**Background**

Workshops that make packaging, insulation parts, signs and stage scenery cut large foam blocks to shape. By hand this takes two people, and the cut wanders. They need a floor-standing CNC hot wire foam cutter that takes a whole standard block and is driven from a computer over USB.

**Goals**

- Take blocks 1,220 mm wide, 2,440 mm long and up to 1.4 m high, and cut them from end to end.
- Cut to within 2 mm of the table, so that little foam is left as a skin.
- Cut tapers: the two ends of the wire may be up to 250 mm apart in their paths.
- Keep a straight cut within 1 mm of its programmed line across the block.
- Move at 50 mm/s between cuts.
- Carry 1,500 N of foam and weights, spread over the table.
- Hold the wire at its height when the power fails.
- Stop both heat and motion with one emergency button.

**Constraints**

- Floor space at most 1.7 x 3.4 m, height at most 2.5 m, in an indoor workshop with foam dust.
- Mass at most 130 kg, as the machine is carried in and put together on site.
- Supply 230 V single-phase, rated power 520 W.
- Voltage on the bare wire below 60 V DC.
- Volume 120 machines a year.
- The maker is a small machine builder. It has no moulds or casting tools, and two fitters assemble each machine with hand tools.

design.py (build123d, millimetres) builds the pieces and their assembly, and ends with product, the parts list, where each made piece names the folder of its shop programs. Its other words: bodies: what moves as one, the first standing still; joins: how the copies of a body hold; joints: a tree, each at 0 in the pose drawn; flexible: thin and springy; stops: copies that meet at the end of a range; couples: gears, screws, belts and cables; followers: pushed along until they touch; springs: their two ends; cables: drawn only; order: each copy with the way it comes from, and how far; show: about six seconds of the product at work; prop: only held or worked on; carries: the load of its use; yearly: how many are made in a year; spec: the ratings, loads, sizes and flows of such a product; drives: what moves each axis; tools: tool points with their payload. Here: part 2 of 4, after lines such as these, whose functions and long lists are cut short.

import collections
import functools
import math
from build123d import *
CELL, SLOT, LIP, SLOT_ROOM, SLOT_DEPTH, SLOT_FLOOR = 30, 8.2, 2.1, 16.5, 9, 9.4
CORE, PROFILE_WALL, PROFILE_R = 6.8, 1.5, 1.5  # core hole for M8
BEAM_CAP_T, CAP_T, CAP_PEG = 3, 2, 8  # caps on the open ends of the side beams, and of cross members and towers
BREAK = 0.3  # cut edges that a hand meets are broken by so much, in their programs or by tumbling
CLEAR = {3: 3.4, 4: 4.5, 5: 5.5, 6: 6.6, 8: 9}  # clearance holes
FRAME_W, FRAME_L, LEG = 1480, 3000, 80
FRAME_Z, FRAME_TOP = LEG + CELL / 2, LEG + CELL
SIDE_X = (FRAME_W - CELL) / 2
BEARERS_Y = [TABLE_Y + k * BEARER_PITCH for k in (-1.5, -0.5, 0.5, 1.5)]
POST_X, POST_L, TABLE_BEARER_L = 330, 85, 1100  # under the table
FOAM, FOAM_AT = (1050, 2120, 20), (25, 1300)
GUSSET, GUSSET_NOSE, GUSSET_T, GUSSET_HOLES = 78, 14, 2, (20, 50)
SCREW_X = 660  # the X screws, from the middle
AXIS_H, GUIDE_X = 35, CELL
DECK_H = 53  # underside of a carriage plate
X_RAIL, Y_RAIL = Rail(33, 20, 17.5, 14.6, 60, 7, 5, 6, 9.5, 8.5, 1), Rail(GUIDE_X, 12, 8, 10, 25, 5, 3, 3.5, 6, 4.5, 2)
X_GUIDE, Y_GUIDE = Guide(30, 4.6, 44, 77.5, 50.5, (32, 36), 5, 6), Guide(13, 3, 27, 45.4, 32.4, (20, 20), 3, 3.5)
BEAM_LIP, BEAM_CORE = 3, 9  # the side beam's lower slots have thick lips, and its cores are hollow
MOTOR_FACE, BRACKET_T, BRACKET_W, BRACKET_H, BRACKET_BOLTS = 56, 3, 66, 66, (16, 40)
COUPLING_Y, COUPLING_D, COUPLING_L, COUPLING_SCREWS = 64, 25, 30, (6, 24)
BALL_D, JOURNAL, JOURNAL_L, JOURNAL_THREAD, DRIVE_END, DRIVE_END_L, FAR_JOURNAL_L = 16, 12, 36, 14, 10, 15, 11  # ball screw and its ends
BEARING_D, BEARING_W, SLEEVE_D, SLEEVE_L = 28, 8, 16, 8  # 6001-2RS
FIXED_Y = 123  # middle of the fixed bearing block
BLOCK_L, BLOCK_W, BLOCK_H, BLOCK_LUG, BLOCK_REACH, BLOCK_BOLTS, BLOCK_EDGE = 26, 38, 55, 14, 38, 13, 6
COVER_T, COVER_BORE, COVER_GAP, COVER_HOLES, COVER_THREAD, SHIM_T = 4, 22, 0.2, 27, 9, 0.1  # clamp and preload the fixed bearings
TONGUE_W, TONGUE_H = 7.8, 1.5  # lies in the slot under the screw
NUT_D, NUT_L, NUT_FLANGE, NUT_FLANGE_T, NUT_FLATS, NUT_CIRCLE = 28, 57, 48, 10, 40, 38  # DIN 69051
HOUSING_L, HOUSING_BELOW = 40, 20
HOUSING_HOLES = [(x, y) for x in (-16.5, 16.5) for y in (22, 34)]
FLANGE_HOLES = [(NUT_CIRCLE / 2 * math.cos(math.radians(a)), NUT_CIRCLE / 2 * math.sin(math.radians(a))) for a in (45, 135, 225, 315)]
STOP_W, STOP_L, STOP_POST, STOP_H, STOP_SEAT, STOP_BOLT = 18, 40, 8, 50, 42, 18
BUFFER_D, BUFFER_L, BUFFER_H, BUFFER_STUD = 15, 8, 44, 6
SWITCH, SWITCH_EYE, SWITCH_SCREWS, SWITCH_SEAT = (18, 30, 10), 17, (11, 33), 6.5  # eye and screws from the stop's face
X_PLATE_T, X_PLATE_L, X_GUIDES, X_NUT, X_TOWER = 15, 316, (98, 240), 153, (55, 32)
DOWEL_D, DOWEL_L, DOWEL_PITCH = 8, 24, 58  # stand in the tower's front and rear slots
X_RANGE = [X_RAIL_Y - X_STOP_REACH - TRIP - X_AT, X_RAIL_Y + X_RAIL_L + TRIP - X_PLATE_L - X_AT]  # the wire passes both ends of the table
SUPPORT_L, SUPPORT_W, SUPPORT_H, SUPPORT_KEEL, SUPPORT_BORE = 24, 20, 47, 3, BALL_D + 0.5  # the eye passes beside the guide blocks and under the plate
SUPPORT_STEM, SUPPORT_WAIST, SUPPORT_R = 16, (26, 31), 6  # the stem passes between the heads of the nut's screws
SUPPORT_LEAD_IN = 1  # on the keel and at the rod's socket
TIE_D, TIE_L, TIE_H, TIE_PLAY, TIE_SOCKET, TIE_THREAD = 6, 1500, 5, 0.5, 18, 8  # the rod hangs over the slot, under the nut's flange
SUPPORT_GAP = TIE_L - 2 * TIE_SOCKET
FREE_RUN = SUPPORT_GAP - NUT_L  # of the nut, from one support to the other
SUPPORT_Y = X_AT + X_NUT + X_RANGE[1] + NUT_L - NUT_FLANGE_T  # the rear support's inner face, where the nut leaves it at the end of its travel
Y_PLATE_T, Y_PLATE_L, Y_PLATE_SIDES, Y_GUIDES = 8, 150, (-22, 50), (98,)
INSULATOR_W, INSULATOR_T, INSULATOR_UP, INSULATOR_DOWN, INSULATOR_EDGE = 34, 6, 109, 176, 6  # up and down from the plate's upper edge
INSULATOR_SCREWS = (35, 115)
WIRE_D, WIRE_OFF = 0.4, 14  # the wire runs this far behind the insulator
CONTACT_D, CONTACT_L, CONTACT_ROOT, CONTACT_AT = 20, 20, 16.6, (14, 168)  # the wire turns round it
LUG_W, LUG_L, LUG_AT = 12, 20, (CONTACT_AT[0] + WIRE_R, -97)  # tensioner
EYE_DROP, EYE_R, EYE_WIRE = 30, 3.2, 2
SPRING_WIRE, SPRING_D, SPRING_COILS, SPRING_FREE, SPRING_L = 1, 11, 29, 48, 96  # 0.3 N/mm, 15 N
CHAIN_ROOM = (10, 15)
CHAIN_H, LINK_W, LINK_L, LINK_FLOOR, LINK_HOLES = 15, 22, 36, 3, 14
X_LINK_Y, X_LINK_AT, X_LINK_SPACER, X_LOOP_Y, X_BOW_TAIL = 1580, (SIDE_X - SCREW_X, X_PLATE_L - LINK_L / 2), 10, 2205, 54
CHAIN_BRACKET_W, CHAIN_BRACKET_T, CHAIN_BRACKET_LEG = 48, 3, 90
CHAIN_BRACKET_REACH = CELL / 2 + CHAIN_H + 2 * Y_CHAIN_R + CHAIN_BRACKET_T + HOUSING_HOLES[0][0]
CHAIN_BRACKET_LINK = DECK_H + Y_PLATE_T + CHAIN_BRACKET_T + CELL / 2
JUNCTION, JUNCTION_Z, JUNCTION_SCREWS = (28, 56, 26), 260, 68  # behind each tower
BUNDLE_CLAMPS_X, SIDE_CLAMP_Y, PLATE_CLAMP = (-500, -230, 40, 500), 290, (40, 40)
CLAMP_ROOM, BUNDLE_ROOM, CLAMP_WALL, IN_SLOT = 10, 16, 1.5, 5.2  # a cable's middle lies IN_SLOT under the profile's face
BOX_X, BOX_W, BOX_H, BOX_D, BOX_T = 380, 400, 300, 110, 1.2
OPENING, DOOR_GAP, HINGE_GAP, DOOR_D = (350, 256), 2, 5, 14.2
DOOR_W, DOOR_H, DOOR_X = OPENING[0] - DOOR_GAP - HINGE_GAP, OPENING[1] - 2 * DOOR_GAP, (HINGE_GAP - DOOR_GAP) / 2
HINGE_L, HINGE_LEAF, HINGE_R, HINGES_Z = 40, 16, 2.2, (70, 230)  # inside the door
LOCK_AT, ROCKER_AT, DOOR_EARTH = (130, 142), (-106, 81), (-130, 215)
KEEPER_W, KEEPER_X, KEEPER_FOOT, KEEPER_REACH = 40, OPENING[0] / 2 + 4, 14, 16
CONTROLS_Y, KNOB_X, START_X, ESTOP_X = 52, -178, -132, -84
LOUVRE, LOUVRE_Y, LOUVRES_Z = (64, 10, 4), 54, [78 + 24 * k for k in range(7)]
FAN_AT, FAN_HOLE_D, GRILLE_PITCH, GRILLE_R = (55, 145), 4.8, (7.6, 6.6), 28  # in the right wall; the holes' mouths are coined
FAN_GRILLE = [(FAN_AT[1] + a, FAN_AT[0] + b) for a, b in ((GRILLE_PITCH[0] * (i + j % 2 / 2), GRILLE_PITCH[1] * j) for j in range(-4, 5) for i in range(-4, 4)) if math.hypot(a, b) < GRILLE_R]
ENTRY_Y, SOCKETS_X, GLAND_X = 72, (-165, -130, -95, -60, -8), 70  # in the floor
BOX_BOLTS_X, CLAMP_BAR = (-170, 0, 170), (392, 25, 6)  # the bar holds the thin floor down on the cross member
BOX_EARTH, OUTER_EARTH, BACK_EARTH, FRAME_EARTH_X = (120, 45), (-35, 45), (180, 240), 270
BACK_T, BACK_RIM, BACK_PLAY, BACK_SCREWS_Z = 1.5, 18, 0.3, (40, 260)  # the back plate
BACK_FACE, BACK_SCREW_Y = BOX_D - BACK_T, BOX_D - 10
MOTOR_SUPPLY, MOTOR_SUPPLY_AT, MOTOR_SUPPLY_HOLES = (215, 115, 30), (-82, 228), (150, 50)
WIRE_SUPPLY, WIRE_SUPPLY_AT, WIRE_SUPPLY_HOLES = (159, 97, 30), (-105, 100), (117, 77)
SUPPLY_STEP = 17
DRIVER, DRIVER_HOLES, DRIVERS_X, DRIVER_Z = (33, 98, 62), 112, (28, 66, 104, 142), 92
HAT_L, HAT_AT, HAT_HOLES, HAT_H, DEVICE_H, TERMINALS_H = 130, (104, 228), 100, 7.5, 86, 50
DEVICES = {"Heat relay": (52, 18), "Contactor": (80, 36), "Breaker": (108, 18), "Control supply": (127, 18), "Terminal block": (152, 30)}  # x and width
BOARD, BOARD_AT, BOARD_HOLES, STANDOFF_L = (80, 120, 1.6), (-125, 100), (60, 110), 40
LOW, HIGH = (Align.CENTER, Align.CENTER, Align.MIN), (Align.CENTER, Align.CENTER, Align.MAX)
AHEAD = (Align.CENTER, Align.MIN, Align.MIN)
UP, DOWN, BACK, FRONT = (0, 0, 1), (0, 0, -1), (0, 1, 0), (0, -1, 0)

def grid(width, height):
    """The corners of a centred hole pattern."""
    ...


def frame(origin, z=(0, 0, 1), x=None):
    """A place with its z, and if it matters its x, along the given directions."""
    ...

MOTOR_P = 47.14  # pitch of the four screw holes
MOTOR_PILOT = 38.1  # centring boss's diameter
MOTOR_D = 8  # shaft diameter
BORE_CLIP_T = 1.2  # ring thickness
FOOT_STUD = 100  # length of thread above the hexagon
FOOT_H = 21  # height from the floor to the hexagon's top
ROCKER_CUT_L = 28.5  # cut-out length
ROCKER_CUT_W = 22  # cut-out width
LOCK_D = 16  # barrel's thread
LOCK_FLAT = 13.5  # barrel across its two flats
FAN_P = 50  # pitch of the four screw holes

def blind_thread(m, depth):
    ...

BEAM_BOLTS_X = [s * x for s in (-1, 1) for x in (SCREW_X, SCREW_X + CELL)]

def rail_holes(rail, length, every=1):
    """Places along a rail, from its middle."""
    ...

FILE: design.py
# ======== Made pieces: sheet and plate
# A blank is its thickness t, inside radius r, the corners of its flat base (anticlockwise, a third number rounds one), and its flaps.
# A flap is (the base's edge that it rises from, its corners along that edge and up from the bend, 1 if it folds up or -1 if down).

def rounded_outline(corners):
    with BuildSketch() as outline:
        Polygon(*[c[:2] for c in corners], align=None)
        for c in corners:
            if len(c) > 2:
                fillet(outline.vertices().sort_by_distance((*c[:2], 0))[0], c[2])
    return outline.sketch


def flap_planes(blank, edge, way):
    """The edge's length, the plane across its bend, and the plane of the flap's inner face."""
    t, r, base = blank["t"], blank["r"], blank["base"]
    start, end = (Vector(*base[k % len(base)][:2]) for k in (edge, edge + 1))
    along = (end - start).normalized()
    out, centre = Vector(along.Y, -along.X, 0), start + Vector(0, 0, t + r if way > 0 else -r)
    return (end - start).length, Plane(centre, x_dir=out, z_dir=-along * way), Plane(centre + out * r, x_dir=along, z_dir=out * way)


def folded(blank):
    t, r = blank["t"], blank["r"]
    with BuildPart() as sheet:
        extrude(rounded_outline(blank["base"]), amount=t, dir=(0, 0, 1))
        for edge, corners, way in blank["flaps"]:
            length, across, face = flap_planes(blank, edge, way)
            with BuildSketch(across):
                Circle(r + t)
                Circle(r, mode=Mode.SUBTRACT)
                Rectangle(r + t, r + t, align=(Align.MIN, Align.MAX), mode=Mode.INTERSECT)
            extrude(amount=length, dir=face.x_dir)
            extrude(face * rounded_outline(corners), amount=t, dir=face.z_dir * way)
    return sheet.part


def plain_flap(length, height, corner=0):
    return [(0, 0), (length, 0), *[(x, height, corner) if corner else (x, height) for x in (length, 0)]]


def tray(width, height, depth, t, edges=(0, 1, 2, 3)):
    """Outside sizes. Edges count anticlockwise from the lower one."""
    left, right, low, top = (size / 2 - 2 * t * (edge in edges) for size, edge in ((width, 3), (width, 1), (height, 0), (height, 2)))
    return dict(t=t, r=t, base=[(-left, -low), (right, -low), (right, top), (-left, top)],
                flaps=[(e, plain_flap(low + top if e % 2 else left + right, depth - 2 * t), 1) for e in edges])


GUSSET_BEND = 2 * GUSSET_T
GUSSET_BLANK = dict(t=GUSSET_T, r=GUSSET_T,
                    base=[(2 * GUSSET_BEND, GUSSET_BEND), (GUSSET, GUSSET_BEND), (GUSSET, GUSSET_NOSE), (GUSSET_NOSE, GUSSET), (GUSSET_BEND, GUSSET), (GUSSET_BEND, 2 * GUSSET_BEND)],
                    flaps=[(e, plain_flap(GUSSET - 2 * GUSSET_BEND, CELL - GUSSET_BEND, 3), 1) for e in (0, 4)])


def make_leg_gusset():
    with BuildPart() as gusset:
        add(folded(GUSSET_BLANK))
        for a in GUSSET_HOLES:
            with Locations(frame((a, 0, CELL / 2), (0, -1, 0)), frame((0, a, CELL / 2), (-1, 0, 0))):
                Hole(CLEAR[6] / 2, GUSSET_T)
    return gusset.part


BRACKET_R = 2
BRACKET_FLAT, BRACKET_RUN, BRACKET_RISE = BRACKET_W - 2 * (BRACKET_T + BRACKET_R), MOTOR_FACE - BRACKET_R, BRACKET_H - BRACKET_T - BRACKET_R
BRACKET_WING, BRACKET_RELIEF = BRACKET_T + BRACKET_R, 3
CHEEK = [(0, 0), (BRACKET_RUN, 0), (BRACKET_RUN, BRACKET_RELIEF), (MOTOR_FACE - 0.3, BRACKET_RELIEF), (MOTOR_FACE - 0.3, 40), (MOTOR_FACE - 10, 40, 3), (0, 12, 3)]  # stops just short of the motor plate
BRACKET_BLANK = dict(t=BRACKET_T, r=BRACKET_R, base=[(-BRACKET_FLAT / 2, 0), (BRACKET_FLAT / 2, 0), (BRACKET_FLAT / 2, BRACKET_RUN), (-BRACKET_FLAT / 2, BRACKET_RUN)],
                     flaps=[(1, CHEEK, 1), (3, [(BRACKET_RUN - c[0], *c[1:]) for c in (CHEEK[1], CHEEK[0], *CHEEK[:1:-1])], 1),
                            (2, [(0, 0), (BRACKET_FLAT, 0), (BRACKET_FLAT, BRACKET_RELIEF), (BRACKET_FLAT + BRACKET_WING, BRACKET_RELIEF), (BRACKET_FLAT + BRACKET_WING, BRACKET_RISE, 5),
                                 (-BRACKET_WING, BRACKET_RISE, 5), (-BRACKET_WING, BRACKET_RELIEF), (0, BRACKET_RELIEF)], 1)])


def make_motor_bracket():
    """Pilot and holes of a NEMA 23 flange."""
    with BuildPart() as bracket:
        add(folded(BRACKET_BLANK))
        with Locations(*[(0, y, BRACKET_T) for y in BRACKET_BOLTS]):
            Hole(CLEAR[6] / 2, BRACKET_T)
        with Locations(frame((0, MOTOR_FACE, AXIS_H), (0, -1, 0))):
            Hole(MOTOR_PILOT / 2 + 0.15, BRACKET_T)
            with Locations(*grid(MOTOR_P, MOTOR_P)):
                Hole(CLEAR[5] / 2, BRACKET_T)
    return bracket.part


CHAIN_BRACKET_BLANK = dict(t=CHAIN_BRACKET_T, r=CHAIN_BRACKET_T, flaps=[(1, plain_flap(CHAIN_BRACKET_W, CHAIN_BRACKET_LEG - 2 * CHAIN_BRACKET_T, 3), 1)],
                           base=[(-8, -CHAIN_BRACKET_W / 2, 3), (CHAIN_BRACKET_REACH - 2 * CHAIN_BRACKET_T, -CHAIN_BRACKET_W / 2),
                                 (CHAIN_BRACKET_REACH - 2 * CHAIN_BRACKET_T, CHAIN_BRACKET_W / 2), (-8, CHAIN_BRACKET_W / 2, 3)])
HOUSING_MID = (HOUSING_HOLES[0][1] + HOUSING_HOLES[1][1]) / 2


def make_chain_bracket():
    with BuildPart() as bracket:
        add(folded(CHAIN_BRACKET_BLANK))
        with Locations(*[(0, y - HOUSING_MID, CHAIN_BRACKET_T) for _, y in HOUSING_HOLES[:2]]):
            Hole(CLEAR[4] / 2, CHAIN_BRACKET_T)
        with Locations(*[frame((CHAIN_BRACKET_REACH, s * LINK_HOLES / 2, CHAIN_BRACKET_LINK), (1, 0, 0)) for s in (-1, 1)]):
            Hole(CLEAR[4] / 2, CHAIN_BRACKET_T)
    return bracket.part


def guide_screws(rail, guide, places):
    return [(rail.x + a, y + b) for y in places for a, b in grid(*guide.holes)]


X_GUIDE_SCREWS, Y_GUIDE_SCREWS = guide_screws(X_RAIL, X_GUIDE, X_GUIDES), guide_screws(Y_RAIL, Y_GUIDE, Y_GUIDES)
X_HOUSING_SCREWS = [(x, X_NUT + y) for x, y in HOUSING_HOLES]
TOWER_BOLTS, TOWER_DOWELS, X_LINK_SCREWS = ([(x, y + s * pitch / 2) for s in (-1, 1)] for (x, y), pitch in ((X_TOWER, CELL), (X_TOWER, DOWEL_PITCH), (X_LINK_AT, LINK_HOLES)))
# The nose carries the tower past the bearing block; ears reach out over the nut housing and the chain, and a notch clears the nut's flange
X_NOSE, X_BODY, X_EARS = (BLOCK_W / 2 + 3, X_TOWER[0] + CELL / 2 + 2), (X_RAIL.x - 24, X_RAIL.x + 24), (-NUT_FLATS / 2 - 3, X_LINK_AT[0] + LINK_W / 2)
X_NOSE_L, X_NOSE_TIP, X_NOTCH = X_TOWER[1] + CELL, 6, (18, X_NUT - NUT_FLANGE_T - 4, X_NUT + 12)
X_PLATE_BLANK = dict(t=X_PLATE_T, flaps=[], r=0, base=[
    (X_NOSE[0], 0, 4), (X_TOWER[0] - 2 * X_NOSE_TIP, 0, 4), (X_TOWER[0] - X_NOSE_TIP, -X_NOSE_TIP, 4), (X_NOSE[1], -X_NOSE_TIP, 4), (X_NOSE[1], X_GUIDES[0], 20),
    (X_BODY[1], X_NUT, 20), (X_BODY[1], X_PLATE_L - LINK_L, 6), (X_EARS[1], X_PLATE_L - LINK_L, 4), (X_EARS[1], X_PLATE_L, 4), (X_BODY[0], X_PLATE_L, 4),
    (X_BODY[0], X_NUT + HOUSING_L + 3, 6), (X_EARS[0], X_NUT + HOUSING_L + 3, 4), (X_EARS[0], X_NOTCH[2], 4), (X_NOTCH[0], X_NOTCH[2], 4), (*X_NOTCH[:2], 4),
    (X_BODY[0], X_NOTCH[1], 4), (X_BODY[0], X_NOSE_L, 4), (X_NOSE[0], X_NOSE_L, 4)])
Y_PLATE_BLANK = dict(t=Y_PLATE_T, flaps=[], r=0, base=[(Y_PLATE_SIDES[0], 0, 4), (Y_PLATE_SIDES[1], 0, 4), (Y_PLATE_SIDES[1], Y_PLATE_L, 4), (Y_PLATE_SIDES[0], Y_PLATE_L, 4)])
X_PLATE_HOLES = {CLEAR[4]: X_HOUSING_SCREWS, CLEAR[X_GUIDE.screw]: X_GUIDE_SCREWS, CLEAR[8]: TOWER_BOLTS}
Y_PLATE_HOLES = {CLEAR[4]: HOUSING_HOLES, CLEAR[Y_GUIDE.screw]: Y_GUIDE_SCREWS}
EDGE_THREAD = 12


def make_x_plate():
    """All holes go through, so the left plate is the right one turned over."""
    with BuildPart() as plate:
        add(folded(X_PLATE_BLANK))
        for d, spots in (*X_PLATE_HOLES.items(), (DOWEL_D, TOWER_DOWELS), (4, X_LINK_SCREWS)):
            with Locations(*[(x, y, X_PLATE_T) for x, y in spots]):
                Hole(d / 2, X_PLATE_T)
    return plate.part


def make_y_plate():
    with BuildPart() as plate:
        add(folded(Y_PLATE_BLANK))
        for d, spots in Y_PLATE_HOLES.items():
            with Locations(*[(x, y, Y_PLATE_T) for x, y in spots]):
                Hole(d / 2, Y_PLATE_T)
        with Locations(*[frame((Y_PLATE_SIDES[1], y, Y_PLATE_T / 2), (1, 0, 0)) for y in INSULATOR_SCREWS]):
            blind_thread(4, EDGE_THREAD)
    return plate.part


# The box, door and back plate lie on their outer faces.
BOX_BLANK = tray(BOX_W, BOX_H, BOX_D, BOX_T)
DOOR_BLANK = tray(DOOR_W, DOOR_H, DOOR_D, BOX_T, (0, 1, 2))
BACK_BLANK = tray(BOX_W - 2 * (BOX_T + BACK_PLAY), BOX_H - 2 * (BOX_T + BACK_PLAY), BACK_RIM, BACK_T)
SOCKET_D, GLAND_D, POT_BUSH, PANEL_PLAY = 20, 16, 7, 0.4
BUTTON_HOLE, COVER_HOLE, STUD_HOLE, CLINCH_HOLE = 22.3, 5, 4, 5.4
BOX_HOLES = {  # by wall: along it, back from the front, diameter
    "top": [(KNOB_X, CONTROLS_Y, POT_BUSH + PANEL_PLAY), (START_X, CONTROLS_Y, BUTTON_HOLE), (ESTOP_X, CONTROLS_Y, BUTTON_HOLE)],
    "floor": [(x, ENTRY_Y, SOCKET_D + PANEL_PLAY) for x in SOCKETS_X] + [(GLAND_X, ENTRY_Y, GLAND_D + PANEL_PLAY)]
             + [(x, CELL / 2, CLEAR[6]) for x in BOX_BOLTS_X] + [(*at, STUD_HOLE) for at in (BOX_EARTH, OUTER_EARTH)],
    "left": [(z, BACK_SCREW_Y, COVER_HOLE) for z in BACK_SCREWS_Z],
    "right": [(z, BACK_SCREW_Y, COVER_HOLE) for z in BACK_SCREWS_Z] + [(FAN_AT[1] + a, FAN_AT[0] + b, CLEAR[5]) for a, b in grid(FAN_P, FAN_P)]}


def box_wall(wall, along, back):
    """A place on a wall's outer face, in the box as it lies."""
    return {"top": frame((along, -BOX_H / 2, back), (0, -1, 0)), "floor": frame((along, BOX_H / 2, back), (0, 1, 0)),
            "left": frame((-BOX_W / 2, BOX_H / 2 - along, back), (-1, 0, 0), (0, 0, -1)), "right": frame((BOX_W / 2, BOX_H / 2 - along, back), (1, 0, 0))}[wall]


def louvre_hood():
    """Open toward -y."""
    length, width, height = LOUVRE
    with BuildPart() as hood:
        with BuildSketch(Plane.YZ):
            Polygon((-width / 2, 0), (width / 2, 0), (-width / 2, height), align=None)
        extrude(amount=length / 2, both=True)
        with BuildSketch(Plane.XZ):
            Polygon((-length / 2, 0), (length / 2, 0), (length / 2 - height, height), (height - length / 2, height), align=None)
        extrude(amount=width, both=True, mode=Mode.INTERSECT)
    return hood.part


def make_control_box():
    hood = louvre_hood()
    with BuildPart() as box:
        add(folded(BOX_BLANK))
        Box(*OPENING, 4 * BOX_T, mode=Mode.SUBTRACT)
        for wall, holes in BOX_HOLES.items():
            for d in sorted({h[2] for h in holes}):
                with Locations(*[box_wall(wall, a, b) for a, b, size in holes if size == d]):
                    Hole(d / 2, BOX_T)
        with Locations(*[box_wall("right", *at) for at in FAN_GRILLE]):
            CounterSinkHole(FAN_HOLE_D / 2, FAN_HOLE_D / 2 + BREAK, BOX_T, 90)
        with Locations(*[box_wall("left", z, LOUVRE_Y) for z in LOUVRES_Z]):
            add(hood)
            with Locations((0, 0, -BOX_T)):
                add(hood, mode=Mode.SUBTRACT)
    return box.part


def door_spot(at):
    """A place on the box's front, in the door as it lies."""
    return at[0] - DOOR_X, BOX_H / 2 - at[1]


def make_door():
    with BuildPart() as door:
        add(folded(DOOR_BLANK))
        with BuildSketch():
            with Locations(door_spot(LOCK_AT)):  # two flats hold the lock's barrel
                Circle((LOCK_D + PANEL_PLAY) / 2)
                Rectangle(2 * LOCK_D, LOCK_FLAT + PANEL_PLAY, mode=Mode.INTERSECT)
            with Locations(door_spot(ROCKER_AT)):
                Rectangle(ROCKER_CUT_W, ROCKER_CUT_L)
            with Locations(door_spot(DOOR_EARTH)):
                Circle(STUD_HOLE / 2)
        extrude(amount=BOX_T, mode=Mode.SUBTRACT)
    return door.part


KEEPER_WEB = DOOR_D - 4 * BOX_T
KEEPER_BLANK = dict(t=BOX_T, r=BOX_T, base=[(0, -KEEPER_W / 2), (KEEPER_WEB, -KEEPER_W / 2), (KEEPER_WEB, KEEPER_W / 2), (0, KEEPER_W / 2)],
                    flaps=[(1, plain_flap(KEEPER_W, KEEPER_REACH - BOX_T, 2), -1), (3, plain_flap(KEEPER_W, KEEPER_FOOT - BOX_T, 2), 1)])


def make_door_keeper():
    """The door shuts against its front, and the lock's cam turns behind it."""
    with BuildPart() as keeper:
        add(folded(KEEPER_BLANK))
    return keeper.part


def make_clamp_bar():
    with BuildPart() as bar:
        Box(*CLAMP_BAR, align=LOW)
        with Locations(*[(x, 0, CLAMP_BAR[2]) for x in BOX_BOLTS_X]):
            Hole(6 / 2)
    return bar.part


def pattern(at, holes):
    return [(at[0] + a, at[1] + b) for a, b in grid(*holes)]


SUPPLY_SCREWS = pattern(MOTOR_SUPPLY_AT, MOTOR_SUPPLY_HOLES) + pattern(WIRE_SUPPLY_AT, WIRE_SUPPLY_HOLES)
STANDOFFS = pattern(BOARD_AT, BOARD_HOLES)
DRIVER_STUDS = [(x, DRIVER_Z + s * DRIVER_HOLES / 2) for x in DRIVERS_X for s in (-1, 1)]
HAT_STUDS = [(HAT_AT[0] + s * HAT_HOLES / 2, HAT_AT[1]) for s in (-1, 1)]
BACK_STUDS = [*DRIVER_STUDS, BACK_EARTH]
BACK_HALF = BOX_W / 2 - BOX_T - BACK_PLAY


def make_back_plate():
    with BuildPart() as plate:
        add(folded(BACK_BLANK))
        for spots, d in ((SUPPLY_SCREWS, CLEAR[4]), (STANDOFFS, CLEAR[3]), (BACK_STUDS + HAT_STUDS, STUD_HOLE)):
            with Locations(*[(x, z - BOX_H / 2, BACK_T) for x, z in spots]):
                Hole(d / 2, BACK_T)
        with Locations(*[frame((s * BACK_HALF, z - BOX_H / 2, BOX_D - BACK_SCREW_Y), (s, 0, 0)) for s in (-1, 1) for z in BACK_SCREWS_Z]):
            Hole(CLINCH_HOLE / 2, BACK_T)
    return plate.part


def make_control_board():
    with BuildPart() as board:
        Box(*BOARD, align=LOW)
        with Locations(*[(x, y, BOARD[2]) for x, y in grid(*BOARD_HOLES)]):
            Hole(3.2 / 2)
    return board.part


# ======== Made pieces: milled and turned

BLOCK_OUTLINE = [(-BLOCK_W / 2, 0), (-TONGUE_W / 2, 0), (-TONGUE_W / 2, -TONGUE_H), (TONGUE_W / 2, -TONGUE_H), (TONGUE_W / 2, 0), (BLOCK_REACH, 0), (BLOCK_REACH, BLOCK_LUG),
                 (BLOCK_W / 2, BLOCK_LUG, 5.5), (BLOCK_W / 2, BLOCK_H, BLOCK_EDGE), (-BLOCK_W / 2, BLOCK_H, BLOCK_EDGE)]
CLIP_GROOVE, CLIP_SLOT, LEAD_IN = 29.4, 1.3, 0.5  # DIN 472 28 x 1.2
CLIP_SEAT = BEARING_W + SHIM_T  # the circlip's face under load, from the block's middle
CLIP_Y = CLIP_SEAT + BORE_CLIP_T - CLIP_SLOT  # the grooves' inner flanks


def make_bearing_block():
    """Holds two bearings between a circlip and a cover at a screw's motor end, or one that floats at its far end. Both faces are alike, for left and right."""
    with BuildPart() as block:
        extrude(Plane.XZ * rounded_outline(BLOCK_OUTLINE), amount=BLOCK_L / 2, both=True)
        with BuildSketch(Plane.XY.offset(AXIS_H)):
            half = [(BEARING_D / 2, CLIP_Y), (CLIP_GROOVE / 2, CLIP_Y), (CLIP_GROOVE / 2, CLIP_Y + CLIP_SLOT), (BEARING_D / 2, CLIP_Y + CLIP_SLOT),
                    (BEARING_D / 2, BLOCK_L / 2 - LEAD_IN), (BEARING_D / 2 + LEAD_IN, BLOCK_L / 2), (0, BLOCK_L / 2)]
            Polygon(*half, *[(x, -y) for x, y in half[::-1]], align=None)
        revolve(axis=Axis((0, 0, AXIS_H), (0, 1, 0)), mode=Mode.SUBTRACT)
        with Locations(*[(GUIDE_X, s * BLOCK_BOLTS / 2, BLOCK_LUG) for s in (-1, 1)]):
            Hole(CLEAR[6] / 2, BLOCK_LUG)
        with Locations(*[frame((0, s * BLOCK_L / 2, AXIS_H), (0, s, 0)) for s in (-1, 1)]):
            with Locations(*grid(COVER_HOLES, COVER_HOLES)):
                blind_thread(4, COVER_THREAD)
    return block.part


SPIGOT_D, SPIGOT_L = BEARING_D - 0.15, BLOCK_L / 2 - BEARING_W + COVER_GAP


def make_bearing_cover():
    """Its spigot presses the outer rings against the circlip."""
    with BuildPart() as cover:
        with BuildSketch():
            RectangleRounded(BLOCK_W, BLOCK_W, BLOCK_EDGE)
        extrude(amount=COVER_T)
        Cylinder(SPIGOT_D / 2, SPIGOT_L, align=HIGH)
        with Locations((0, 0, COVER_T)):
            Hole(COVER_BORE / 2)
            with Locations(*grid(COVER_HOLES, COVER_HOLES)):
                Hole(CLEAR[4] / 2, COVER_T)
    return cover.part


HOUSING_BORE = NUT_D + 0.5  # the nut centres itself on its screw before the flange is tightened
HOUSING_ABOVE, FLANGE_THREAD, DECK_THREAD = DECK_H - AXIS_H, 12, 12


def make_nut_housing():
    """The nut's flange seats on z = 0; the carriage plate lies on +y."""
    with BuildPart() as housing:
        with Locations((0, -HOUSING_BELOW, 0)):
            Box(NUT_FLATS, HOUSING_BELOW + HOUSING_ABOVE, HOUSING_L, align=AHEAD)
        with Locations(frame((0, 0, 0), (0, 0, -1))):
            CounterSinkHole(HOUSING_BORE / 2, HOUSING_BORE / 2 + LEAD_IN, HOUSING_L, 90)
            with Locations(*FLANGE_HOLES):
                blind_thread(5, FLANGE_THREAD)
        with Locations(*[frame((x, HOUSING_ABOVE, z), (0, 1, 0)) for x, z in HOUSING_HOLES]):
            blind_thread(4, DECK_THREAD)
    return housing.part


SUPPORT_FLANK = [(SUPPORT_STEM / 2, 0), (SUPPORT_STEM / 2, SUPPORT_WAIST[0], SUPPORT_R), (SUPPORT_W / 2, SUPPORT_WAIST[1], SUPPORT_R), (SUPPORT_W / 2, SUPPORT_H, SUPPORT_R)]


def both_flanks(half):
    """A symmetric outline from the corners of its right half."""
    return rounded_outline([*half, *[(-x, *rest) for x, *rest in half[::-1]]])


def make_screw_support():
    """Slides on the side beam with its keel in the slot, and the screw turns in its eye on the nut's grease. The nut pushes on y = 0."""
    keel = [(TONGUE_W / 2 - SUPPORT_LEAD_IN, -SUPPORT_KEEL), (TONGUE_W / 2, SUPPORT_LEAD_IN - SUPPORT_KEEL), (TONGUE_W / 2, 0)]
    with BuildPart() as support:
        extrude(Plane.XZ * both_flanks(keel + SUPPORT_FLANK), amount=SUPPORT_L, dir=BACK)
        with Locations(frame((0, 0, AXIS_H), FRONT), frame((0, SUPPORT_L, AXIS_H), BACK)):
            CounterSinkHole(SUPPORT_BORE / 2, SUPPORT_BORE / 2 + BREAK, SUPPORT_L, 90)
        with Locations(frame((0, 0, TIE_H), FRONT)):
            CounterSinkHole((TIE_D + TIE_PLAY) / 2, (TIE_D + TIE_PLAY) / 2 + SUPPORT_LEAD_IN, TIE_SOCKET, 90)
            Hole(CLEAR[3] / 2, SUPPORT_L)
    return support.part


def make_tie_rod():
    """The support that the nut pushes draws the other after it."""
    with BuildPart() as rod:
        Cylinder(TIE_D / 2, TIE_L, align=LOW)
        with Locations(frame((0, 0, 0), DOWN), frame((0, 0, TIE_L), UP)):
            blind_thread(3, TIE_THREAD)
    return rod.part


STOP_SINK, SWITCH_THREAD = 11, 7


def make_stop_block():
    """The buffer stands on its face at y = 0, the switch lies on the step behind."""
    with BuildPart() as stop:
        Box(STOP_W, STOP_L, STOP_SEAT, align=AHEAD)
        Box(STOP_W, STOP_POST, STOP_H, align=AHEAD)
        with Locations((0, STOP_BOLT, STOP_SEAT)):
            CounterBoreHole(CLEAR[6] / 2, STOP_SINK / 2, STOP_SEAT - BLOCK_LUG, STOP_SEAT)
        with Locations(*[(s * SWITCH_SCREWS[0] / 2, SWITCH_SCREWS[1], STOP_SEAT) for s in (-1, 1)]):
            blind_thread(3, SWITCH_THREAD)
        with Locations(frame((0, 0, BUFFER_H), (0, -1, 0))):
            Hole(4 / 2, STOP_POST)
    return stop.part


SLEEVE_BORE = JOURNAL + 0.1


def make_bearing_sleeve():
    with BuildPart() as sleeve:
        Cylinder(SLEEVE_D / 2, SLEEVE_L, align=LOW)
        chamfer(sleeve.edges().filter_by(GeomType.CIRCLE), BREAK)
        with Locations((0, 0, SLEEVE_L)):
            Hole(SLEEVE_BORE / 2)
    return sleeve.part


INSULATOR_OUTLINE = [(x, y, 4) for x, y in ((-INSULATOR_EDGE, -INSULATOR_UP), (INSULATOR_W - INSULATOR_EDGE, -INSULATOR_UP),
                                            (INSULATOR_W - INSULATOR_EDGE, INSULATOR_DOWN), (-INSULATOR_EDGE, INSULATOR_DOWN))]
INSULATOR_HOLES = {CLEAR[4]: [(0, y) for y in INSULATOR_SCREWS] + [LUG_AT], CLEAR[5]: [CONTACT_AT]}


def make_insulator():
    """x runs outward from the middle of the carriage plate's edge, y down from that plate's top."""
    with BuildPart() as strip:
        extrude(rounded_outline(INSULATOR_OUTLINE), amount=INSULATOR_T, dir=(0, 0, 1))
        for d, spots in INSULATOR_HOLES.items():
            with Locations(*[(x, y, INSULATOR_T) for x, y in spots]):
                Hole(d / 2)
    return strip.part

VEE_APEX = CONTACT_ROOT / 2 - (math.sqrt(2) - 1) * WIRE_D / 2  # a 90 degree groove, rounded to the wire


def make_contact_rod():
    """The wire centres itself in its groove, turns upward and takes its current there."""
    flank = CONTACT_D - VEE_APEX
    with BuildPart() as rod:
        Cylinder(CONTACT_D / 2, CONTACT_L, align=LOW)
        chamfer(rod.edges().filter_by(GeomType.CIRCLE), BREAK)
        with BuildSketch(Plane.XZ):
            add(rounded_outline([(VEE_APEX, WIRE_OFF, WIRE_D / 2), (CONTACT_D, WIRE_OFF - flank), (CONTACT_D, WIRE_OFF + flank)]))
        revolve(axis=Axis.Z, mode=Mode.SUBTRACT)
        with Locations((0, 0, CONTACT_L)):
            Hole(5 / 2)
    return rod.part


LUG_THREAD = 7.5


def make_spring_lug():
    with BuildPart() as lug:
        Box(LUG_W, LUG_W, LUG_L, align=LOW)
        with Locations(frame((0, 0, 0), (0, 0, -1))):
            blind_thread(4, LUG_THREAD)
        with Locations(frame((0, LUG_W / 2, WIRE_OFF), (0, 1, 0))):
            Hole(CLEAR[4] / 2, LUG_W)
    return lug.part


def make_wire_spring():
    with BuildPart() as spring:
        Cylinder(SPRING_D / 2, SPRING_L, align=LOW)
        Cylinder(SPRING_D / 2 - SPRING_WIRE, SPRING_L, align=LOW, mode=Mode.SUBTRACT)
    return spring.part


# ======== Bought: fasteners

SOCKET_KEY = {3: 2.5, 4: 3, 5: 4, 6: 5, 8: 6}
CAP_HEAD = {3: 5.5, 4: 7, 5: 8.5, 6: 10, 8: 13}
BUTTON_HEAD = {3: (5.7, 1.65, 2), 4: (7.6, 2.2, 2.5), 5: (9.5, 2.75, 3), 6: (10.5, 3.3, 4)}
SUNK_HEAD = {4: (8.96, 2.5), 8: (17.92, 5)}


def hex_socket(across, top, depth):
    with BuildPart() as socket:
        with BuildSketch(Plane.XY.offset(top)):
            RegularPolygon(across / 2, 6, major_radius=False)
        extrude(amount=-depth)
    return socket.part


def cap_screw(d, length):  # ISO 4762
    with BuildPart() as screw:
        Cylinder(CAP_HEAD[d] / 2, d, align=LOW)
        Cylinder(d / 2, length, align=HIGH)
        add(hex_socket(SOCKET_KEY[d], d, d / 2), mode=Mode.SUBTRACT)
    return screw.part


def button_screw(d, length):  # ISO 7380
    head, high, key = BUTTON_HEAD[d]
    with BuildPart() as screw:
        with BuildSketch(Plane.XZ):
            with BuildLine():
                Polyline((0.65 * key, high), (0, high), (0, -length), (d / 2, -length), (d / 2, 0), (head / 2, 0), (head / 2, 0.15 * high))
                RadiusArc((0.65 * key, high), (head / 2, 0.15 * high), 0.7 * head)
            make_face()
        revolve(axis=Axis.Z)
        add(hex_socket(key, high, 0.6 * high), mode=Mode.SUBTRACT)
    return screw.part


def sunk_screw(d, length):  # ISO 10642
    head, key = SUNK_HEAD[d]
    with BuildPart() as screw:
        Cone(d / 2, head / 2, (head - d) / 2, align=HIGH)
        Cylinder(d / 2, length, align=HIGH)
        add(hex_socket(key, 0, 0.4 * d), mode=Mode.SUBTRACT)
    return screw.part


def set_screw(d, length):  # ISO 4026
    with BuildPart() as screw:
        Cylinder(d / 2, length, align=HIGH)
        add(hex_socket(d / 2, 0, d / 2), mode=Mode.SUBTRACT)
    return screw.part


def make_fan_screw():  # pan head 4.8 x 9.5, which cuts its thread in the fan's flange
    with BuildPart() as screw:
        add(stepped((4.8, -5.7, 0), (9.1, 0, 3.9)))
        fillet(screw.edges().sort_by(Axis.Z)[-1], 1.8)
        with Locations((0, 0, -5.7)):
            Cone(0.5, 2.4, 3.8, align=HIGH)
        with Locations((0, 0, 3.9)):
            Box(5, 1, 4, mode=Mode.SUBTRACT)
            Box(1, 5, 4, mode=Mode.SUBTRACT)
    return screw.part


def hex_nut(d, across, high):
    with BuildPart() as nut:
        add(hex_socket(across, high, high))
        Cylinder(d / 2, 3 * high, mode=Mode.SUBTRACT)
    return nut.part


def make_motor_nut():  # ISO 7040 M5
    with BuildPart() as nut:
        add(hex_socket(8, 4.7, 4.7))
        with Locations((0, 0, 4.7)):
            Cone(7.5 / 2, 6.4 / 2, 1.5, align=LOW)
        Cylinder(5 / 2, 20, mode=Mode.SUBTRACT)
    return nut.part


def ring(bore, outside, high):
    with BuildPart() as part:
        Cylinder(outside / 2, high, align=LOW)
        Cylinder(bore / 2, high, align=LOW, mode=Mode.SUBTRACT)
    return part.part


def stepped(*steps, bore=0):
    """A round part from (diameter, from z, to z)."""
    with BuildPart() as part:
        for d, low, top in steps:
            with Locations((0, 0, low)):
                Cylinder(d / 2, top - low, align=LOW)
        if bore:
            Cylinder(bore / 2, 400, mode=Mode.SUBTRACT)
    return part.part


HAMMER_L, HAMMER_W, HAMMER_T, HAMMER_BEVEL, HAMMER_NECK = 16, 7.8, 4.2, 1.8, 1.6


def hammer_nut(d):
    """For slot 8 of the 30 series, which runs along x; it bears on the lips at z = 0."""
    with BuildPart() as nut:
        Box(HAMMER_W, HAMMER_L, HAMMER_T, align=HIGH)
        chamfer(nut.edges().filter_by(Axis.X).group_by(Axis.Z)[0], HAMMER_BEVEL)
        Box(HAMMER_W, HAMMER_W, HAMMER_NECK, align=LOW)
        Cylinder(d / 2, 4 * HAMMER_T, mode=Mode.SUBTRACT)
    return nut.part


def end_cap(cells, core, thick):
    """Covers a profile's sawn end; its pegs grip in the cores."""
    with BuildPart() as cap:
        with BuildSketch():
            RectangleRounded(cells * CELL, CELL, PROFILE_R)
        extrude(amount=thick)
        with GridLocations(CELL, 1, cells, 1):
            Cylinder(core / 2 + 0.2, CAP_PEG, align=HIGH)
    return cap.part


# ======== Bought: drive parts

def ball_screw(far):
    """z = 0 is the shoulder at the fixed bearings; far is the middle of the floating block."""
    thread = far - BEARING_W / 2 - FIXED_Y - BEARING_W
    tip = -JOURNAL_L - DRIVE_END_L
    with BuildPart() as screw:
        add(stepped((DRIVE_END, tip, -JOURNAL_L), (JOURNAL, -JOURNAL_L, 0), (BALL_D, 0, thread), (JOURNAL, thread, thread + FAR_JOURNAL_L)))
        ends = screw.edges().filter_by(GeomType.CIRCLE).sort_by(Axis.Z)
        chamfer([ends[0], ends[-1]], LEAD_IN)
        with Locations((0, 0, thread + BEARING_W)):  # groove for DIN 471 12 x 1
            add(ring(11.5, BALL_D, 1.1), mode=Mode.SUBTRACT)
        with Locations((0, DRIVE_END / 2 - 0.5, tip)):  # flat for the coupling's set screw
            Box(DRIVE_END, 1, DRIVE_END_L - 2, align=AHEAD, mode=Mode.SUBTRACT)
    return screw.part


def make_ball_nut():
    with BuildPart() as nut:
        Cylinder(NUT_FLANGE / 2, NUT_FLANGE_T, align=HIGH)
        Box(NUT_FLATS, NUT_FLANGE, NUT_FLANGE_T, align=HIGH, mode=Mode.INTERSECT)
        with Locations(*FLANGE_HOLES, (0, NUT_CIRCLE / 2), (0, -NUT_CIRCLE / 2)):
            Hole(CLEAR[5] / 2, NUT_FLANGE_T)
        Cylinder(NUT_D / 2, NUT_L - NUT_FLANGE_T, align=LOW)
        chamfer(nut.edges().filter_by(GeomType.CIRCLE).sort_by(Axis.Z)[-1], 0.8)
        Cylinder(BALL_D / 2 + 0.2, 3 * NUT_L, mode=Mode.SUBTRACT)
    return nut.part


def rail_bar(rail, length, play=0):
    w, n, h = rail.width / 2 + play, rail.waist / 2 + play, rail.height
    flank = [(w, 0), (w, 0.45 * h), (n, 0.58 * h), (n, 0.68 * h), (w, 0.8 * h), (w, 0.95 * h + play), (w - 0.05 * h, h + play)]
    with BuildPart() as bar:
        with BuildSketch(Plane.YZ):
            Polygon(*flank, *[(-y, z) for y, z in flank[::-1]], align=None)
        extrude(amount=length / 2, both=True)
    return bar.part


def guide_rail(rail, length):
    with BuildPart() as bar:
        add(rail_bar(rail, length))
        with Locations(*[(x, 0, rail.height) for x in rail_holes(rail, length)]):
            CounterBoreHole(rail.hole / 2, rail.head / 2, rail.sink, rail.height)
    return bar.part


def guide_block(rail, guide):
    with BuildPart() as block:
        with Locations((0, 0, guide.gap)):
            Box(guide.steel, guide.width, guide.height - guide.gap, align=LOW)
            Box(guide.length, guide.width - 1, guide.height - guide.gap - 1, align=LOW)  # end caps and seals
        add(rail_bar(rail, guide.length, 0.1), mode=Mode.SUBTRACT)
        with Locations(*[(x, y, guide.height) for y, x in grid(*guide.holes)]):
            Hole(guide.screw / 2, guide.deep)
    return block.part


def make_dowel():  # ISO 2338
    with BuildPart() as pin:
        Cylinder(DOWEL_D / 2, DOWEL_L, align=LOW)
        chamfer(pin.edges().filter_by(GeomType.CIRCLE), DOWEL_D / 10)
    return pin.part


def make_coupling():
    """The motor's shaft goes in at z = 0; a set screw bears on each shaft's flat."""
    with BuildPart() as coupling:
        Cylinder(COUPLING_D / 2, COUPLING_L, align=LOW)
        chamfer(coupling.edges().filter_by(GeomType.CIRCLE), LEAD_IN)
        add(stepped((MOTOR_D + 0.02, 0, COUPLING_L / 2), (DRIVE_END + 0.02, COUPLING_L / 2, COUPLING_L)), mode=Mode.SUBTRACT)
        for k in range(4):  # flexing slits
            with Locations(Location((0, 0, COUPLING_L / 2 + 2.4 * (k - 1.5)), 90 * k) * Pos(-7, 0, 0)):
                Box(COUPLING_D, 2 * COUPLING_D, 0.6, align=(Align.MIN, Align.CENTER, Align.CENTER), mode=Mode.SUBTRACT)
        with Locations(*[frame((0, COUPLING_D / 2, z), (0, 1, 0)) for z in COUPLING_SCREWS]):
            Hole(4 / 2, COUPLING_D / 2)
    return coupling.part


def make_limit_switch():
    """Flat inductive switch, in the stop block's frame; it senses through its top."""
    with BuildPart() as switch:
        with Locations((0, STOP_POST + 1, 0)):
            Box(*SWITCH, align=AHEAD)
        with Locations((0, SWITCH_EYE, SWITCH[2])):
            Hole(6, 0.2)
        with Locations(*[(s * SWITCH_SCREWS[0] / 2, SWITCH_SCREWS[1], SWITCH[2]) for s in (-1, 1)]):
            CounterBoreHole(3.2 / 2, 3, SWITCH[2] - SWITCH_SEAT)
    return switch.part


def make_chain_link():
    """End link of a cable chain that runs along x."""
    with BuildPart() as link:
        Box(LINK_L, LINK_W, CHAIN_H, align=LOW)
        with Locations((0, 0, LINK_FLOOR)):
            Box(LINK_L, CHAIN_ROOM[1], CHAIN_H, align=LOW, mode=Mode.SUBTRACT)
            with GridLocations(LINK_HOLES, 1, 2, 1):
                CounterSinkHole(CLEAR[4] / 2, SUNK_HEAD[4][0] / 2, LINK_FLOOR, 90)
    return link.part


def chain_bow(radius, tail=0):
    """The links that lie in a chain's bend: it turns about z, and bulges toward +x. tail: the links before it that lie in the tray."""
    with BuildPart() as bow:
        with BuildSketch(Plane.YZ) as link:
            with Locations((-radius, 0)):
                Rectangle(CHAIN_H, LINK_W)
                Rectangle(*CHAIN_ROOM, mode=Mode.SUBTRACT)
        revolve(axis=Axis.Z, revolution_arc=180)
        if tail:
            extrude(link.sketch, amount=tail, dir=(-1, 0, 0))
        with PolarLocations(radius + CHAIN_H / 2, 5, -60, 150):  # gaps between the cross bars
            Box(CHAIN_H / 2, 7, CHAIN_ROOM[1], mode=Mode.SUBTRACT)
    return bow.part


def make_junction_box():
    with BuildPart() as box:
        Box(*JUNCTION, align=LOW)
        fillet(box.edges().filter_by(Axis.Z), 3)
        Box(16, JUNCTION_SCREWS + 12, 3, align=LOW)
        with Locations(*[(0, s * JUNCTION_SCREWS / 2, 3) for s in (-1, 1)]):
            Hole(CLEAR[4] / 2, 3)
    return box.part


def make_eye_bolt():
    """The eye lies round the origin, the shank rises along z."""
    with BuildPart() as bolt:
        Torus(EYE_R, EYE_WIRE / 2, rotation=(90, 0, 0))
        with Locations((0, 0, EYE_R)):
            Cylinder(4 / 2, 45, align=LOW)
    return bolt.part


TAG_T, TAG_REACH, TAG_BARREL, TOOTHED_T, WIDE_T, WAVE_T, SPLIT_T = 0.8, 17, 4.3, 0.5, 1, 0.5, 1


def ring_terminal(stud):
    """The wire leaves along x."""
    with BuildPart() as tag:
        Cylinder(stud / 2 + 2, TAG_T, align=LOW)
        Box(9, 3.6, TAG_T, align=(Align.MIN, Align.CENTER, Align.MIN))
        with BuildSketch(Plane.YZ.offset(7)):
            with Locations((0, TAG_BARREL / 2)):
                Circle(TAG_BARREL / 2 - 0.05)
        extrude(amount=TAG_REACH - 7)
        Cylinder(stud / 2 + 0.15, 4 * TAG_T, mode=Mode.SUBTRACT)
    return tag.part


def cable_clamp(room):
    """The bundle runs along x."""
    with BuildPart() as clamp:
        Box(room + 9, room + 9, CLAMP_WALL, align=LOW)
        Box(8, room + 2 * CLAMP_WALL, room + 2 * CLAMP_WALL, align=LOW)
        with Locations((0, 0, CLAMP_WALL)):
            Box(room, room, room, align=LOW, mode=Mode.SUBTRACT)
    return clamp.part


def make_slot_clip():
    """Snaps behind the lips of slot 8, which runs along x."""
    leg = SLOT / 2 - 0.05
    half = [(5.5, 0.8), (5.5, 0), (leg, 0), (leg, -LIP), (leg + 0.4, -LIP), (leg - 0.3, -LIP - 1), (leg - 0.7, -LIP - 1), (leg - 0.7, 0)]
    with BuildPart() as clip:
        with BuildSketch(Plane.YZ):
            Polygon(*half, *[(-y, z) for y, z in half[::-1]], align=None)
        extrude(amount=20, both=True)
    return clip.part


def make_foam_sheet():
    with BuildPart() as sheet:
        Box(*FOAM, align=LOW)
    return sheet.part


# ======== Bought: in and on the control box

def hinge_leaf(side):
    """Butt hinge about z; side -1 has the outer knuckles, side 1 the middle one and the pin."""
    third = HINGE_L / 3
    with BuildPart() as leaf:
        with Locations((side * (HINGE_R + 0.3 + HINGE_LEAF) / 2, HINGE_R - BOX_T / 2, 0)):
            Box(HINGE_LEAF - HINGE_R - 0.3, BOX_T, HINGE_L)
        for z in ([0] if side > 0 else [-third, third]):
            with Locations((0, 0, z)):
                Cylinder(HINGE_R, third - 0.1)
                with Locations((side * HINGE_R, HINGE_R - BOX_T / 2 - 0.05, 0)):
                    Box(2 * HINGE_R, BOX_T - 0.1, third - 0.1)
        Cylinder(1 if side > 0 else 1.05, HINGE_L, mode=Mode.ADD if side > 0 else Mode.SUBTRACT)
    return leaf.part


def make_socket():
    """Round panel socket: its flange lies behind the panel at z = 0, the plug comes from +z."""
    with BuildPart() as socket:
        add(stepped((SOCKET_D, 0, 13), (24, -2.5, 0), (19, -11, -2.5)))
        with Locations((0, 0, 13)):
            Hole(17 / 2, 11)
        with Locations((0, 7.4, 2)):  # key
            Box(2, 1.5, 11, align=AHEAD)
    return socket.part


PLUG_L = 46


def make_plug():
    with BuildPart() as plug:
        add(stepped((16.8, 2, 13), (23.5, 13, 17), (21, 17, 37), (15, 37, PLUG_L)))
        with Locations((0, 7.2, 2)):  # keyway
            Box(2.3, 2, 11, align=AHEAD, mode=Mode.SUBTRACT)
        with Locations((0, 0, 6)):  # coupling ring
            add(ring(SOCKET_D, 23.5, 7))
    return plug.part


def make_gland():
    with BuildPart() as gland:
        add(stepped((GLAND_D, -8, 12)))
        add(hex_socket(19, 6, 6))
        add(hex_socket(19, 18, 8))
        with Locations((0, 0, 18)):
            Cone(9, 6.5, 4, align=LOW)
        Cylinder(7.2 / 2, 60, mode=Mode.SUBTRACT)
    return gland.part


POT_SHAFT, POT_DEEP, KNOB_D, KNOB_H, KNOB_Z = 6, 9, 20, 16, 6


def make_potentiometer():
    """Its front seats behind the panel at z = 0."""
    with BuildPart() as pot:
        add(stepped((16.5, -POT_DEEP, 0), (POT_BUSH, 0, 7)))
        with Locations((0, -12, -3)):
            Box(15, 10, 1.6)  # terminals
        with Locations((0, 0, 7)):
            Hole(POT_SHAFT / 2 + 0.05, 7)
    return pot.part


def knob_shaft(play=0):
    with BuildPart() as shaft:
        Cylinder(POT_SHAFT / 2 + play, 19, align=LOW)
        with Locations((0, 1.5 + play, 8)):
            Box(POT_SHAFT, 3, 12, align=AHEAD, mode=Mode.SUBTRACT)
    return shaft.part


def make_knob():
    with BuildPart() as knob:
        with Locations((0, 0, KNOB_Z)):
            Cylinder(KNOB_D / 2, KNOB_H, align=LOW)
            chamfer(knob.edges().sort_by(Axis.Z)[-1], 1.5)
            with PolarLocations(KNOB_D / 2 + 0.5, 12):
                Cylinder(1.3, KNOB_H, align=LOW, mode=Mode.SUBTRACT)
            Cylinder(6, 2, align=LOW, mode=Mode.SUBTRACT)
        add(knob_shaft(), mode=Mode.SUBTRACT)
    return knob.part


def supply(size, holes):
    """Enclosed supply on its base, with the terminals on a step at +x."""
    length, width, height = size
    with BuildPart() as case:
        Box(*size, align=LOW)
        with Locations((length / 2, 0, SUPPLY_STEP)):
            Box(32, width - 4, height, align=LOW, mode=Mode.SUBTRACT)
        with Locations((length / 2 - 8, 0, SUPPLY_STEP)):
            with GridLocations(1, 19, 1, 4):  # barriers between pairs of terminals
                Box(14, 1.2, 8, align=LOW)
        with Locations((-10, 0, height)):
            with GridLocations(9, width / 2 - 8, int(length / 14), 2):  # vents
                Box(3, width / 2 - 20, 2, mode=Mode.SUBTRACT)
        with Locations(*[frame((x, y, 0), (0, 0, -1)) for x, y in grid(*holes)]):
            Hole(4 / 2, 6)
    return case.part


DRIVER_FOOT, DRIVER_PLUGS = 4, 8


def make_step_driver():
    """It stands on edge, with its fins at -x and its plugs on top."""
    width, length, height = DRIVER
    with BuildPart() as driver:
        Box(*DRIVER, align=LOW)
        with Locations((-width / 2, 0, DRIVER_FOOT)):
            with GridLocations(1, 8, 1, 11):
                Box(16, 5, height, align=LOW, mode=Mode.SUBTRACT)
        Box(width, DRIVER_HOLES + 10, DRIVER_FOOT, align=LOW)
        with Locations((5, -24, height), (5, 28, height)):
            Box(12, 34, DRIVER_PLUGS, align=LOW)
        with Locations(*[(0, s * DRIVER_HOLES / 2, DRIVER_FOOT) for s in (-1, 1)]):
            Hole(CLEAR[4] / 2, DRIVER_FOOT)
    return driver.part


def make_hat_rail():  # EN 60715, 35 x 7.5
    half = [(13.5, 0), (13.5, HAT_H - 1), (17.5, HAT_H - 1), (17.5, HAT_H), (12.5, HAT_H), (12.5, 1)]
    with BuildPart() as rail:
        with BuildSketch(Plane.YZ):
            Polygon(*half, *[(-y, z) for y, z in half[::-1]], align=None)
        extrude(amount=HAT_L / 2, both=True)
        with GridLocations(HAT_HOLES, 1, 2, 1):
            Cylinder(CLEAR[4] / 2, 4, mode=Mode.SUBTRACT)
    return rail.part


def rail_device(name, height=DEVICE_H):
    """A modular case that clips on the top-hat rail, with terminal screws on both shoulders."""
    width = DEVICES[name][1]
    half = [(17.5, HAT_H), (17.5, HAT_H - 1), (16.9, HAT_H - 1), (18.5, HAT_H - 3), (height / 2, HAT_H - 3), (height / 2, 50)]
    half += [(22.5, 50), (22.5, 68)] if height == DEVICE_H else []
    with BuildPart() as device:
        with BuildSketch(Plane.YZ):
            Polygon(*half, *[(-y, z) for y, z in half[::-1]], align=None)
        extrude(amount=width / 2, both=True)
        with Locations((0, 0, 50)):
            with GridLocations(9, height - 14, width // 9, 2):
                Hole(2.8, 4)
        if name == "Breaker":
            with Locations((0, 6, 68)):
                Box(12, 6, 7, align=LOW)
    return device.part


# ======== Where each copy stands, on which body, and in which order it goes in

PLACES, BODIES, JOINS, ORDER = {}, {"frame": []}, [], []
JOINTS, COUPLES, FOLLOWERS, DRIVES, SPRINGS, TOOLS = [], [], [], [], [], []
BENCH = [ORDER]  # the list of steps that is being filled
SIDES = {"left": -1, "right": 1}
SPEED, MOTOR_NM = 50, 1.2  # mm/s; holding torque


def plain(vector):
    return [round(v, 4) + 0.0 for v in vector]


def point(place, *at):
    return plain((place * Pos(*at)).position if at else place.position)


def way(place, *direction):
    return plain((place * Pos(*(direction or UP))).position - place.position)


def copies(piece, *places, body="frame"):
    first = len(PLACES.setdefault(piece, [])) + 1
    PLACES[piece] += places
    names = [f"{piece}-{first + k}" for k in range(len(places))]
    BODIES.setdefault(body, []).extend(names)
    return names


def step(names, towards=None, travel=60, path=None):
    BENCH[-1].append({"put": names, **({"path": path} if path else {"from": list(towards), "travel": travel} if towards else {})})
    return names


def put(piece, *places, towards=None, travel=60, body="frame"):
    """Unless told otherwise, the copies come in along their own z."""
    return step(copies(piece, *places, body=body), towards or way(places[0]), travel)


def begin(name):
    BENCH[-1].append({"group": name, "steps": []})
    BENCH.append(BENCH[-1][-1]["steps"])


def finish(towards=None, travel=60, path=None):
    BENCH.pop()
    step(["@" + BENCH[-1][-1]["group"]], towards, travel, path)


def slot_screws(piece, d, nuts, faces, grip, body="frame", lip=LIP):
    """Screws into hammer nuts. faces: places on the profile with x along the slot; nuts: the earlier step that puts them in."""
    nuts += copies(f"Hammer nut M{d}", *[f * Pos(0, 0, -lip) for f in faces], body=body)
    return put(piece, *[f * Pos(0, 0, grip) for f in faces], body=body)


def earth_tag(face, body):
    put("Earth terminal", face, travel=20, body=body)
    put("Toothed washer", face * Pos(0, 0, TAG_T), travel=20, body=body)


def earth_screw(face, heading, nuts, body="frame"):
    """A wide washer bridges the slot; the hammer nut's ribs cut through the anodising."""
    put("Wide washer", face, travel=20, body=body)
    earth_tag(face * Location((0, 0, WIDE_T), heading), body)
    slot_screws("Cover screw", 4, nuts, [face], WIDE_T + TAG_T + TOOTHED_T, body)


def fasten(piece, onto, how, *places, body="frame"):
    JOINS.extend([name, onto, how] for name in put(piece, *places, travel=20, body=body))


def build_frame():
    """Returns the step that slides the chains' nuts into the side members."""
    begin("floor frame")
    step(copies("Frame bearer", *[Pos(0, y, FRAME_Z) for y in BEARERS_Y])[1:2])
    put("Side member", Location((SIDE_X, FRAME_L / 2, FRAME_Z), 90), towards=(1, 0, 0))
    step(["Frame bearer-1", "Frame bearer-3", "Frame bearer-4"], (-1, 0, 0))
    put("Side member", frame((-SIDE_X, FRAME_L / 2, FRAME_Z), DOWN, BACK), towards=(-1, 0, 0))  # the right one turned over, as the bearers lie off the frame's middle
    nuts = step([], BACK, FRAME_L / 2)
    for s in SIDES.values():
        put("Frame bolt", *[frame((s * (FRAME_W / 2 - SLOT_DEPTH), y, FRAME_Z), (s, 0, 0)) for y in BEARERS_Y])
    begin("front member")
    step(copies("Cross member", Pos(0, CELL / 2, FRAME_Z)))
    earth_screw(frame((FRAME_EARTH_X, CELL, FRAME_Z), BACK), 0, step([], (1, 0, 0), FRAME_W / 2))
    fasten("Bundle clamp", "Cross member-1", "glue", *[frame((x, CELL, FRAME_Z), BACK) for x in BUNDLE_CLAMPS_X])
    finish(FRONT)
    put("Cross member", Location((0, FRAME_L - CELL / 2, FRAME_Z), 180), towards=BACK)
    for y, out in ((0, -1), (FRAME_L, 1)):
        put("Frame bolt", *[frame((s * SIDE_X, y - out * SLOT_DEPTH, FRAME_Z), (0, out, 0)) for s in SIDES.values()])
    posts = [(s * POST_X, y) for s in SIDES.values() for y in BEARERS_Y]
    put("Table post", *[frame((x, y, FRAME_TOP + POST_L / 2), (0, 1, 0), UP) for x, y in posts], towards=UP)
    for k, (x, y) in enumerate(posts, 1):  # the foot screws into the post, and its nut draws the post onto the bearer; its setting is no joint
        begin(f"foot {k}")
        step(copies("Foot stud", Pos(x, y, FOOT_H)) + copies("Foot base", Pos(x, y, FOOT_H)))
        put("Foot nut", Pos(x, y, LEG - 1.6 - 6.8), travel=FOOT_STUD)
        put("Foot washer", Pos(x, y, LEG - 1.6), travel=FOOT_STUD)
        finish(DOWN)
    for s in SIDES.values():
        put("Side beam", Location((s * (SCREW_X + CELL / 2), FRAME_L / 2, FRAME_TOP + CELL / 2), -90 * s))
        under = step([], BACK, FRAME_L)
        bolts_x = [x for x in BEAM_BOLTS_X if x * s > 0]
        faces = [frame((x, y, FRAME_TOP), DOWN, BACK) for x in bolts_x for y in BEARERS_Y]
        put("Beam washer", *[f * Pos(0, 0, CELL - SLOT_DEPTH) for f in faces])
        slot_screws("Beam bolt", 6, under, faces, CELL - SLOT_DEPTH + 1.6, lip=BEAM_LIP)
        for y, inward in ((0, 1), (FRAME_L, -1)):
            corner, middle = (s * (FRAME_W / 2 - CELL), y, LEG), y + inward * CELL / 2
            put("Leg gusset", frame(corner, (0, inward, 0), (-s, 0, 0) if s * inward < 0 else DOWN), towards=DOWN)
            slot_screws("Corner bolt", 6, under, [frame((x, middle, FRAME_TOP), DOWN, BACK) for x in bolts_x], CELL + GUSSET_T, lip=BEAM_LIP)
            put("Leg", frame((s * SIDE_X, middle, LEG / 2), (0, 1, 0), UP), towards=(s, 0, 0))
            slot_screws("Bracket screw, thread lock", 6, step([], DOWN, LEG), [frame((corner[0], middle, LEG - a), (-s, 0, 0), UP) for a in GUSSET_HOLES], GUSSET_T)
        for k, y in enumerate((CELL / 2, FRAME_L - CELL / 2), 1):
            fasten("Member cap", f"Cross member-{k}", "press", frame((s * FRAME_W / 2, y, FRAME_Z), (s, 0, 0)))
    finish()
    return nuts


def thread_supports(base, name, nut):
    """The supports go onto the screw from its two ends. They stay where they are until the nut meets one, which then draws the other along."""
    body, front_y = f"{name} supports", SUPPORT_Y - SUPPORT_GAP
    rear, front = base * Pos(0, SUPPORT_Y, 0), base * Location((0, front_y, 0), 180)
    behind = put("Screw support", rear, towards=BACK, travel=FRAME_L - SUPPORT_Y, body=body)
    put("Tie rod", rear * frame((0, TIE_SOCKET, TIE_H), FRONT), travel=2 * TIE_SOCKET, body=body)
    ahead = put("Screw support", front, towards=FRONT, travel=front_y, body=body)
    for support in (rear, front):
        put("Tie screw, thread lock", support * frame((0, SUPPORT_L, TIE_H), BACK), travel=20, body=body)
    JOINTS.append({"name": body, "type": "slide", "on": "frame", "moves": body, "at": point(rear), "axis": BACK, "range": [X_RANGE[0] - X_RANGE[1] + FREE_RUN, 0]})
    FOLLOWERS.extend({"joint": body, "between": [support, nut], "pushed": True} for support in behind + ahead)
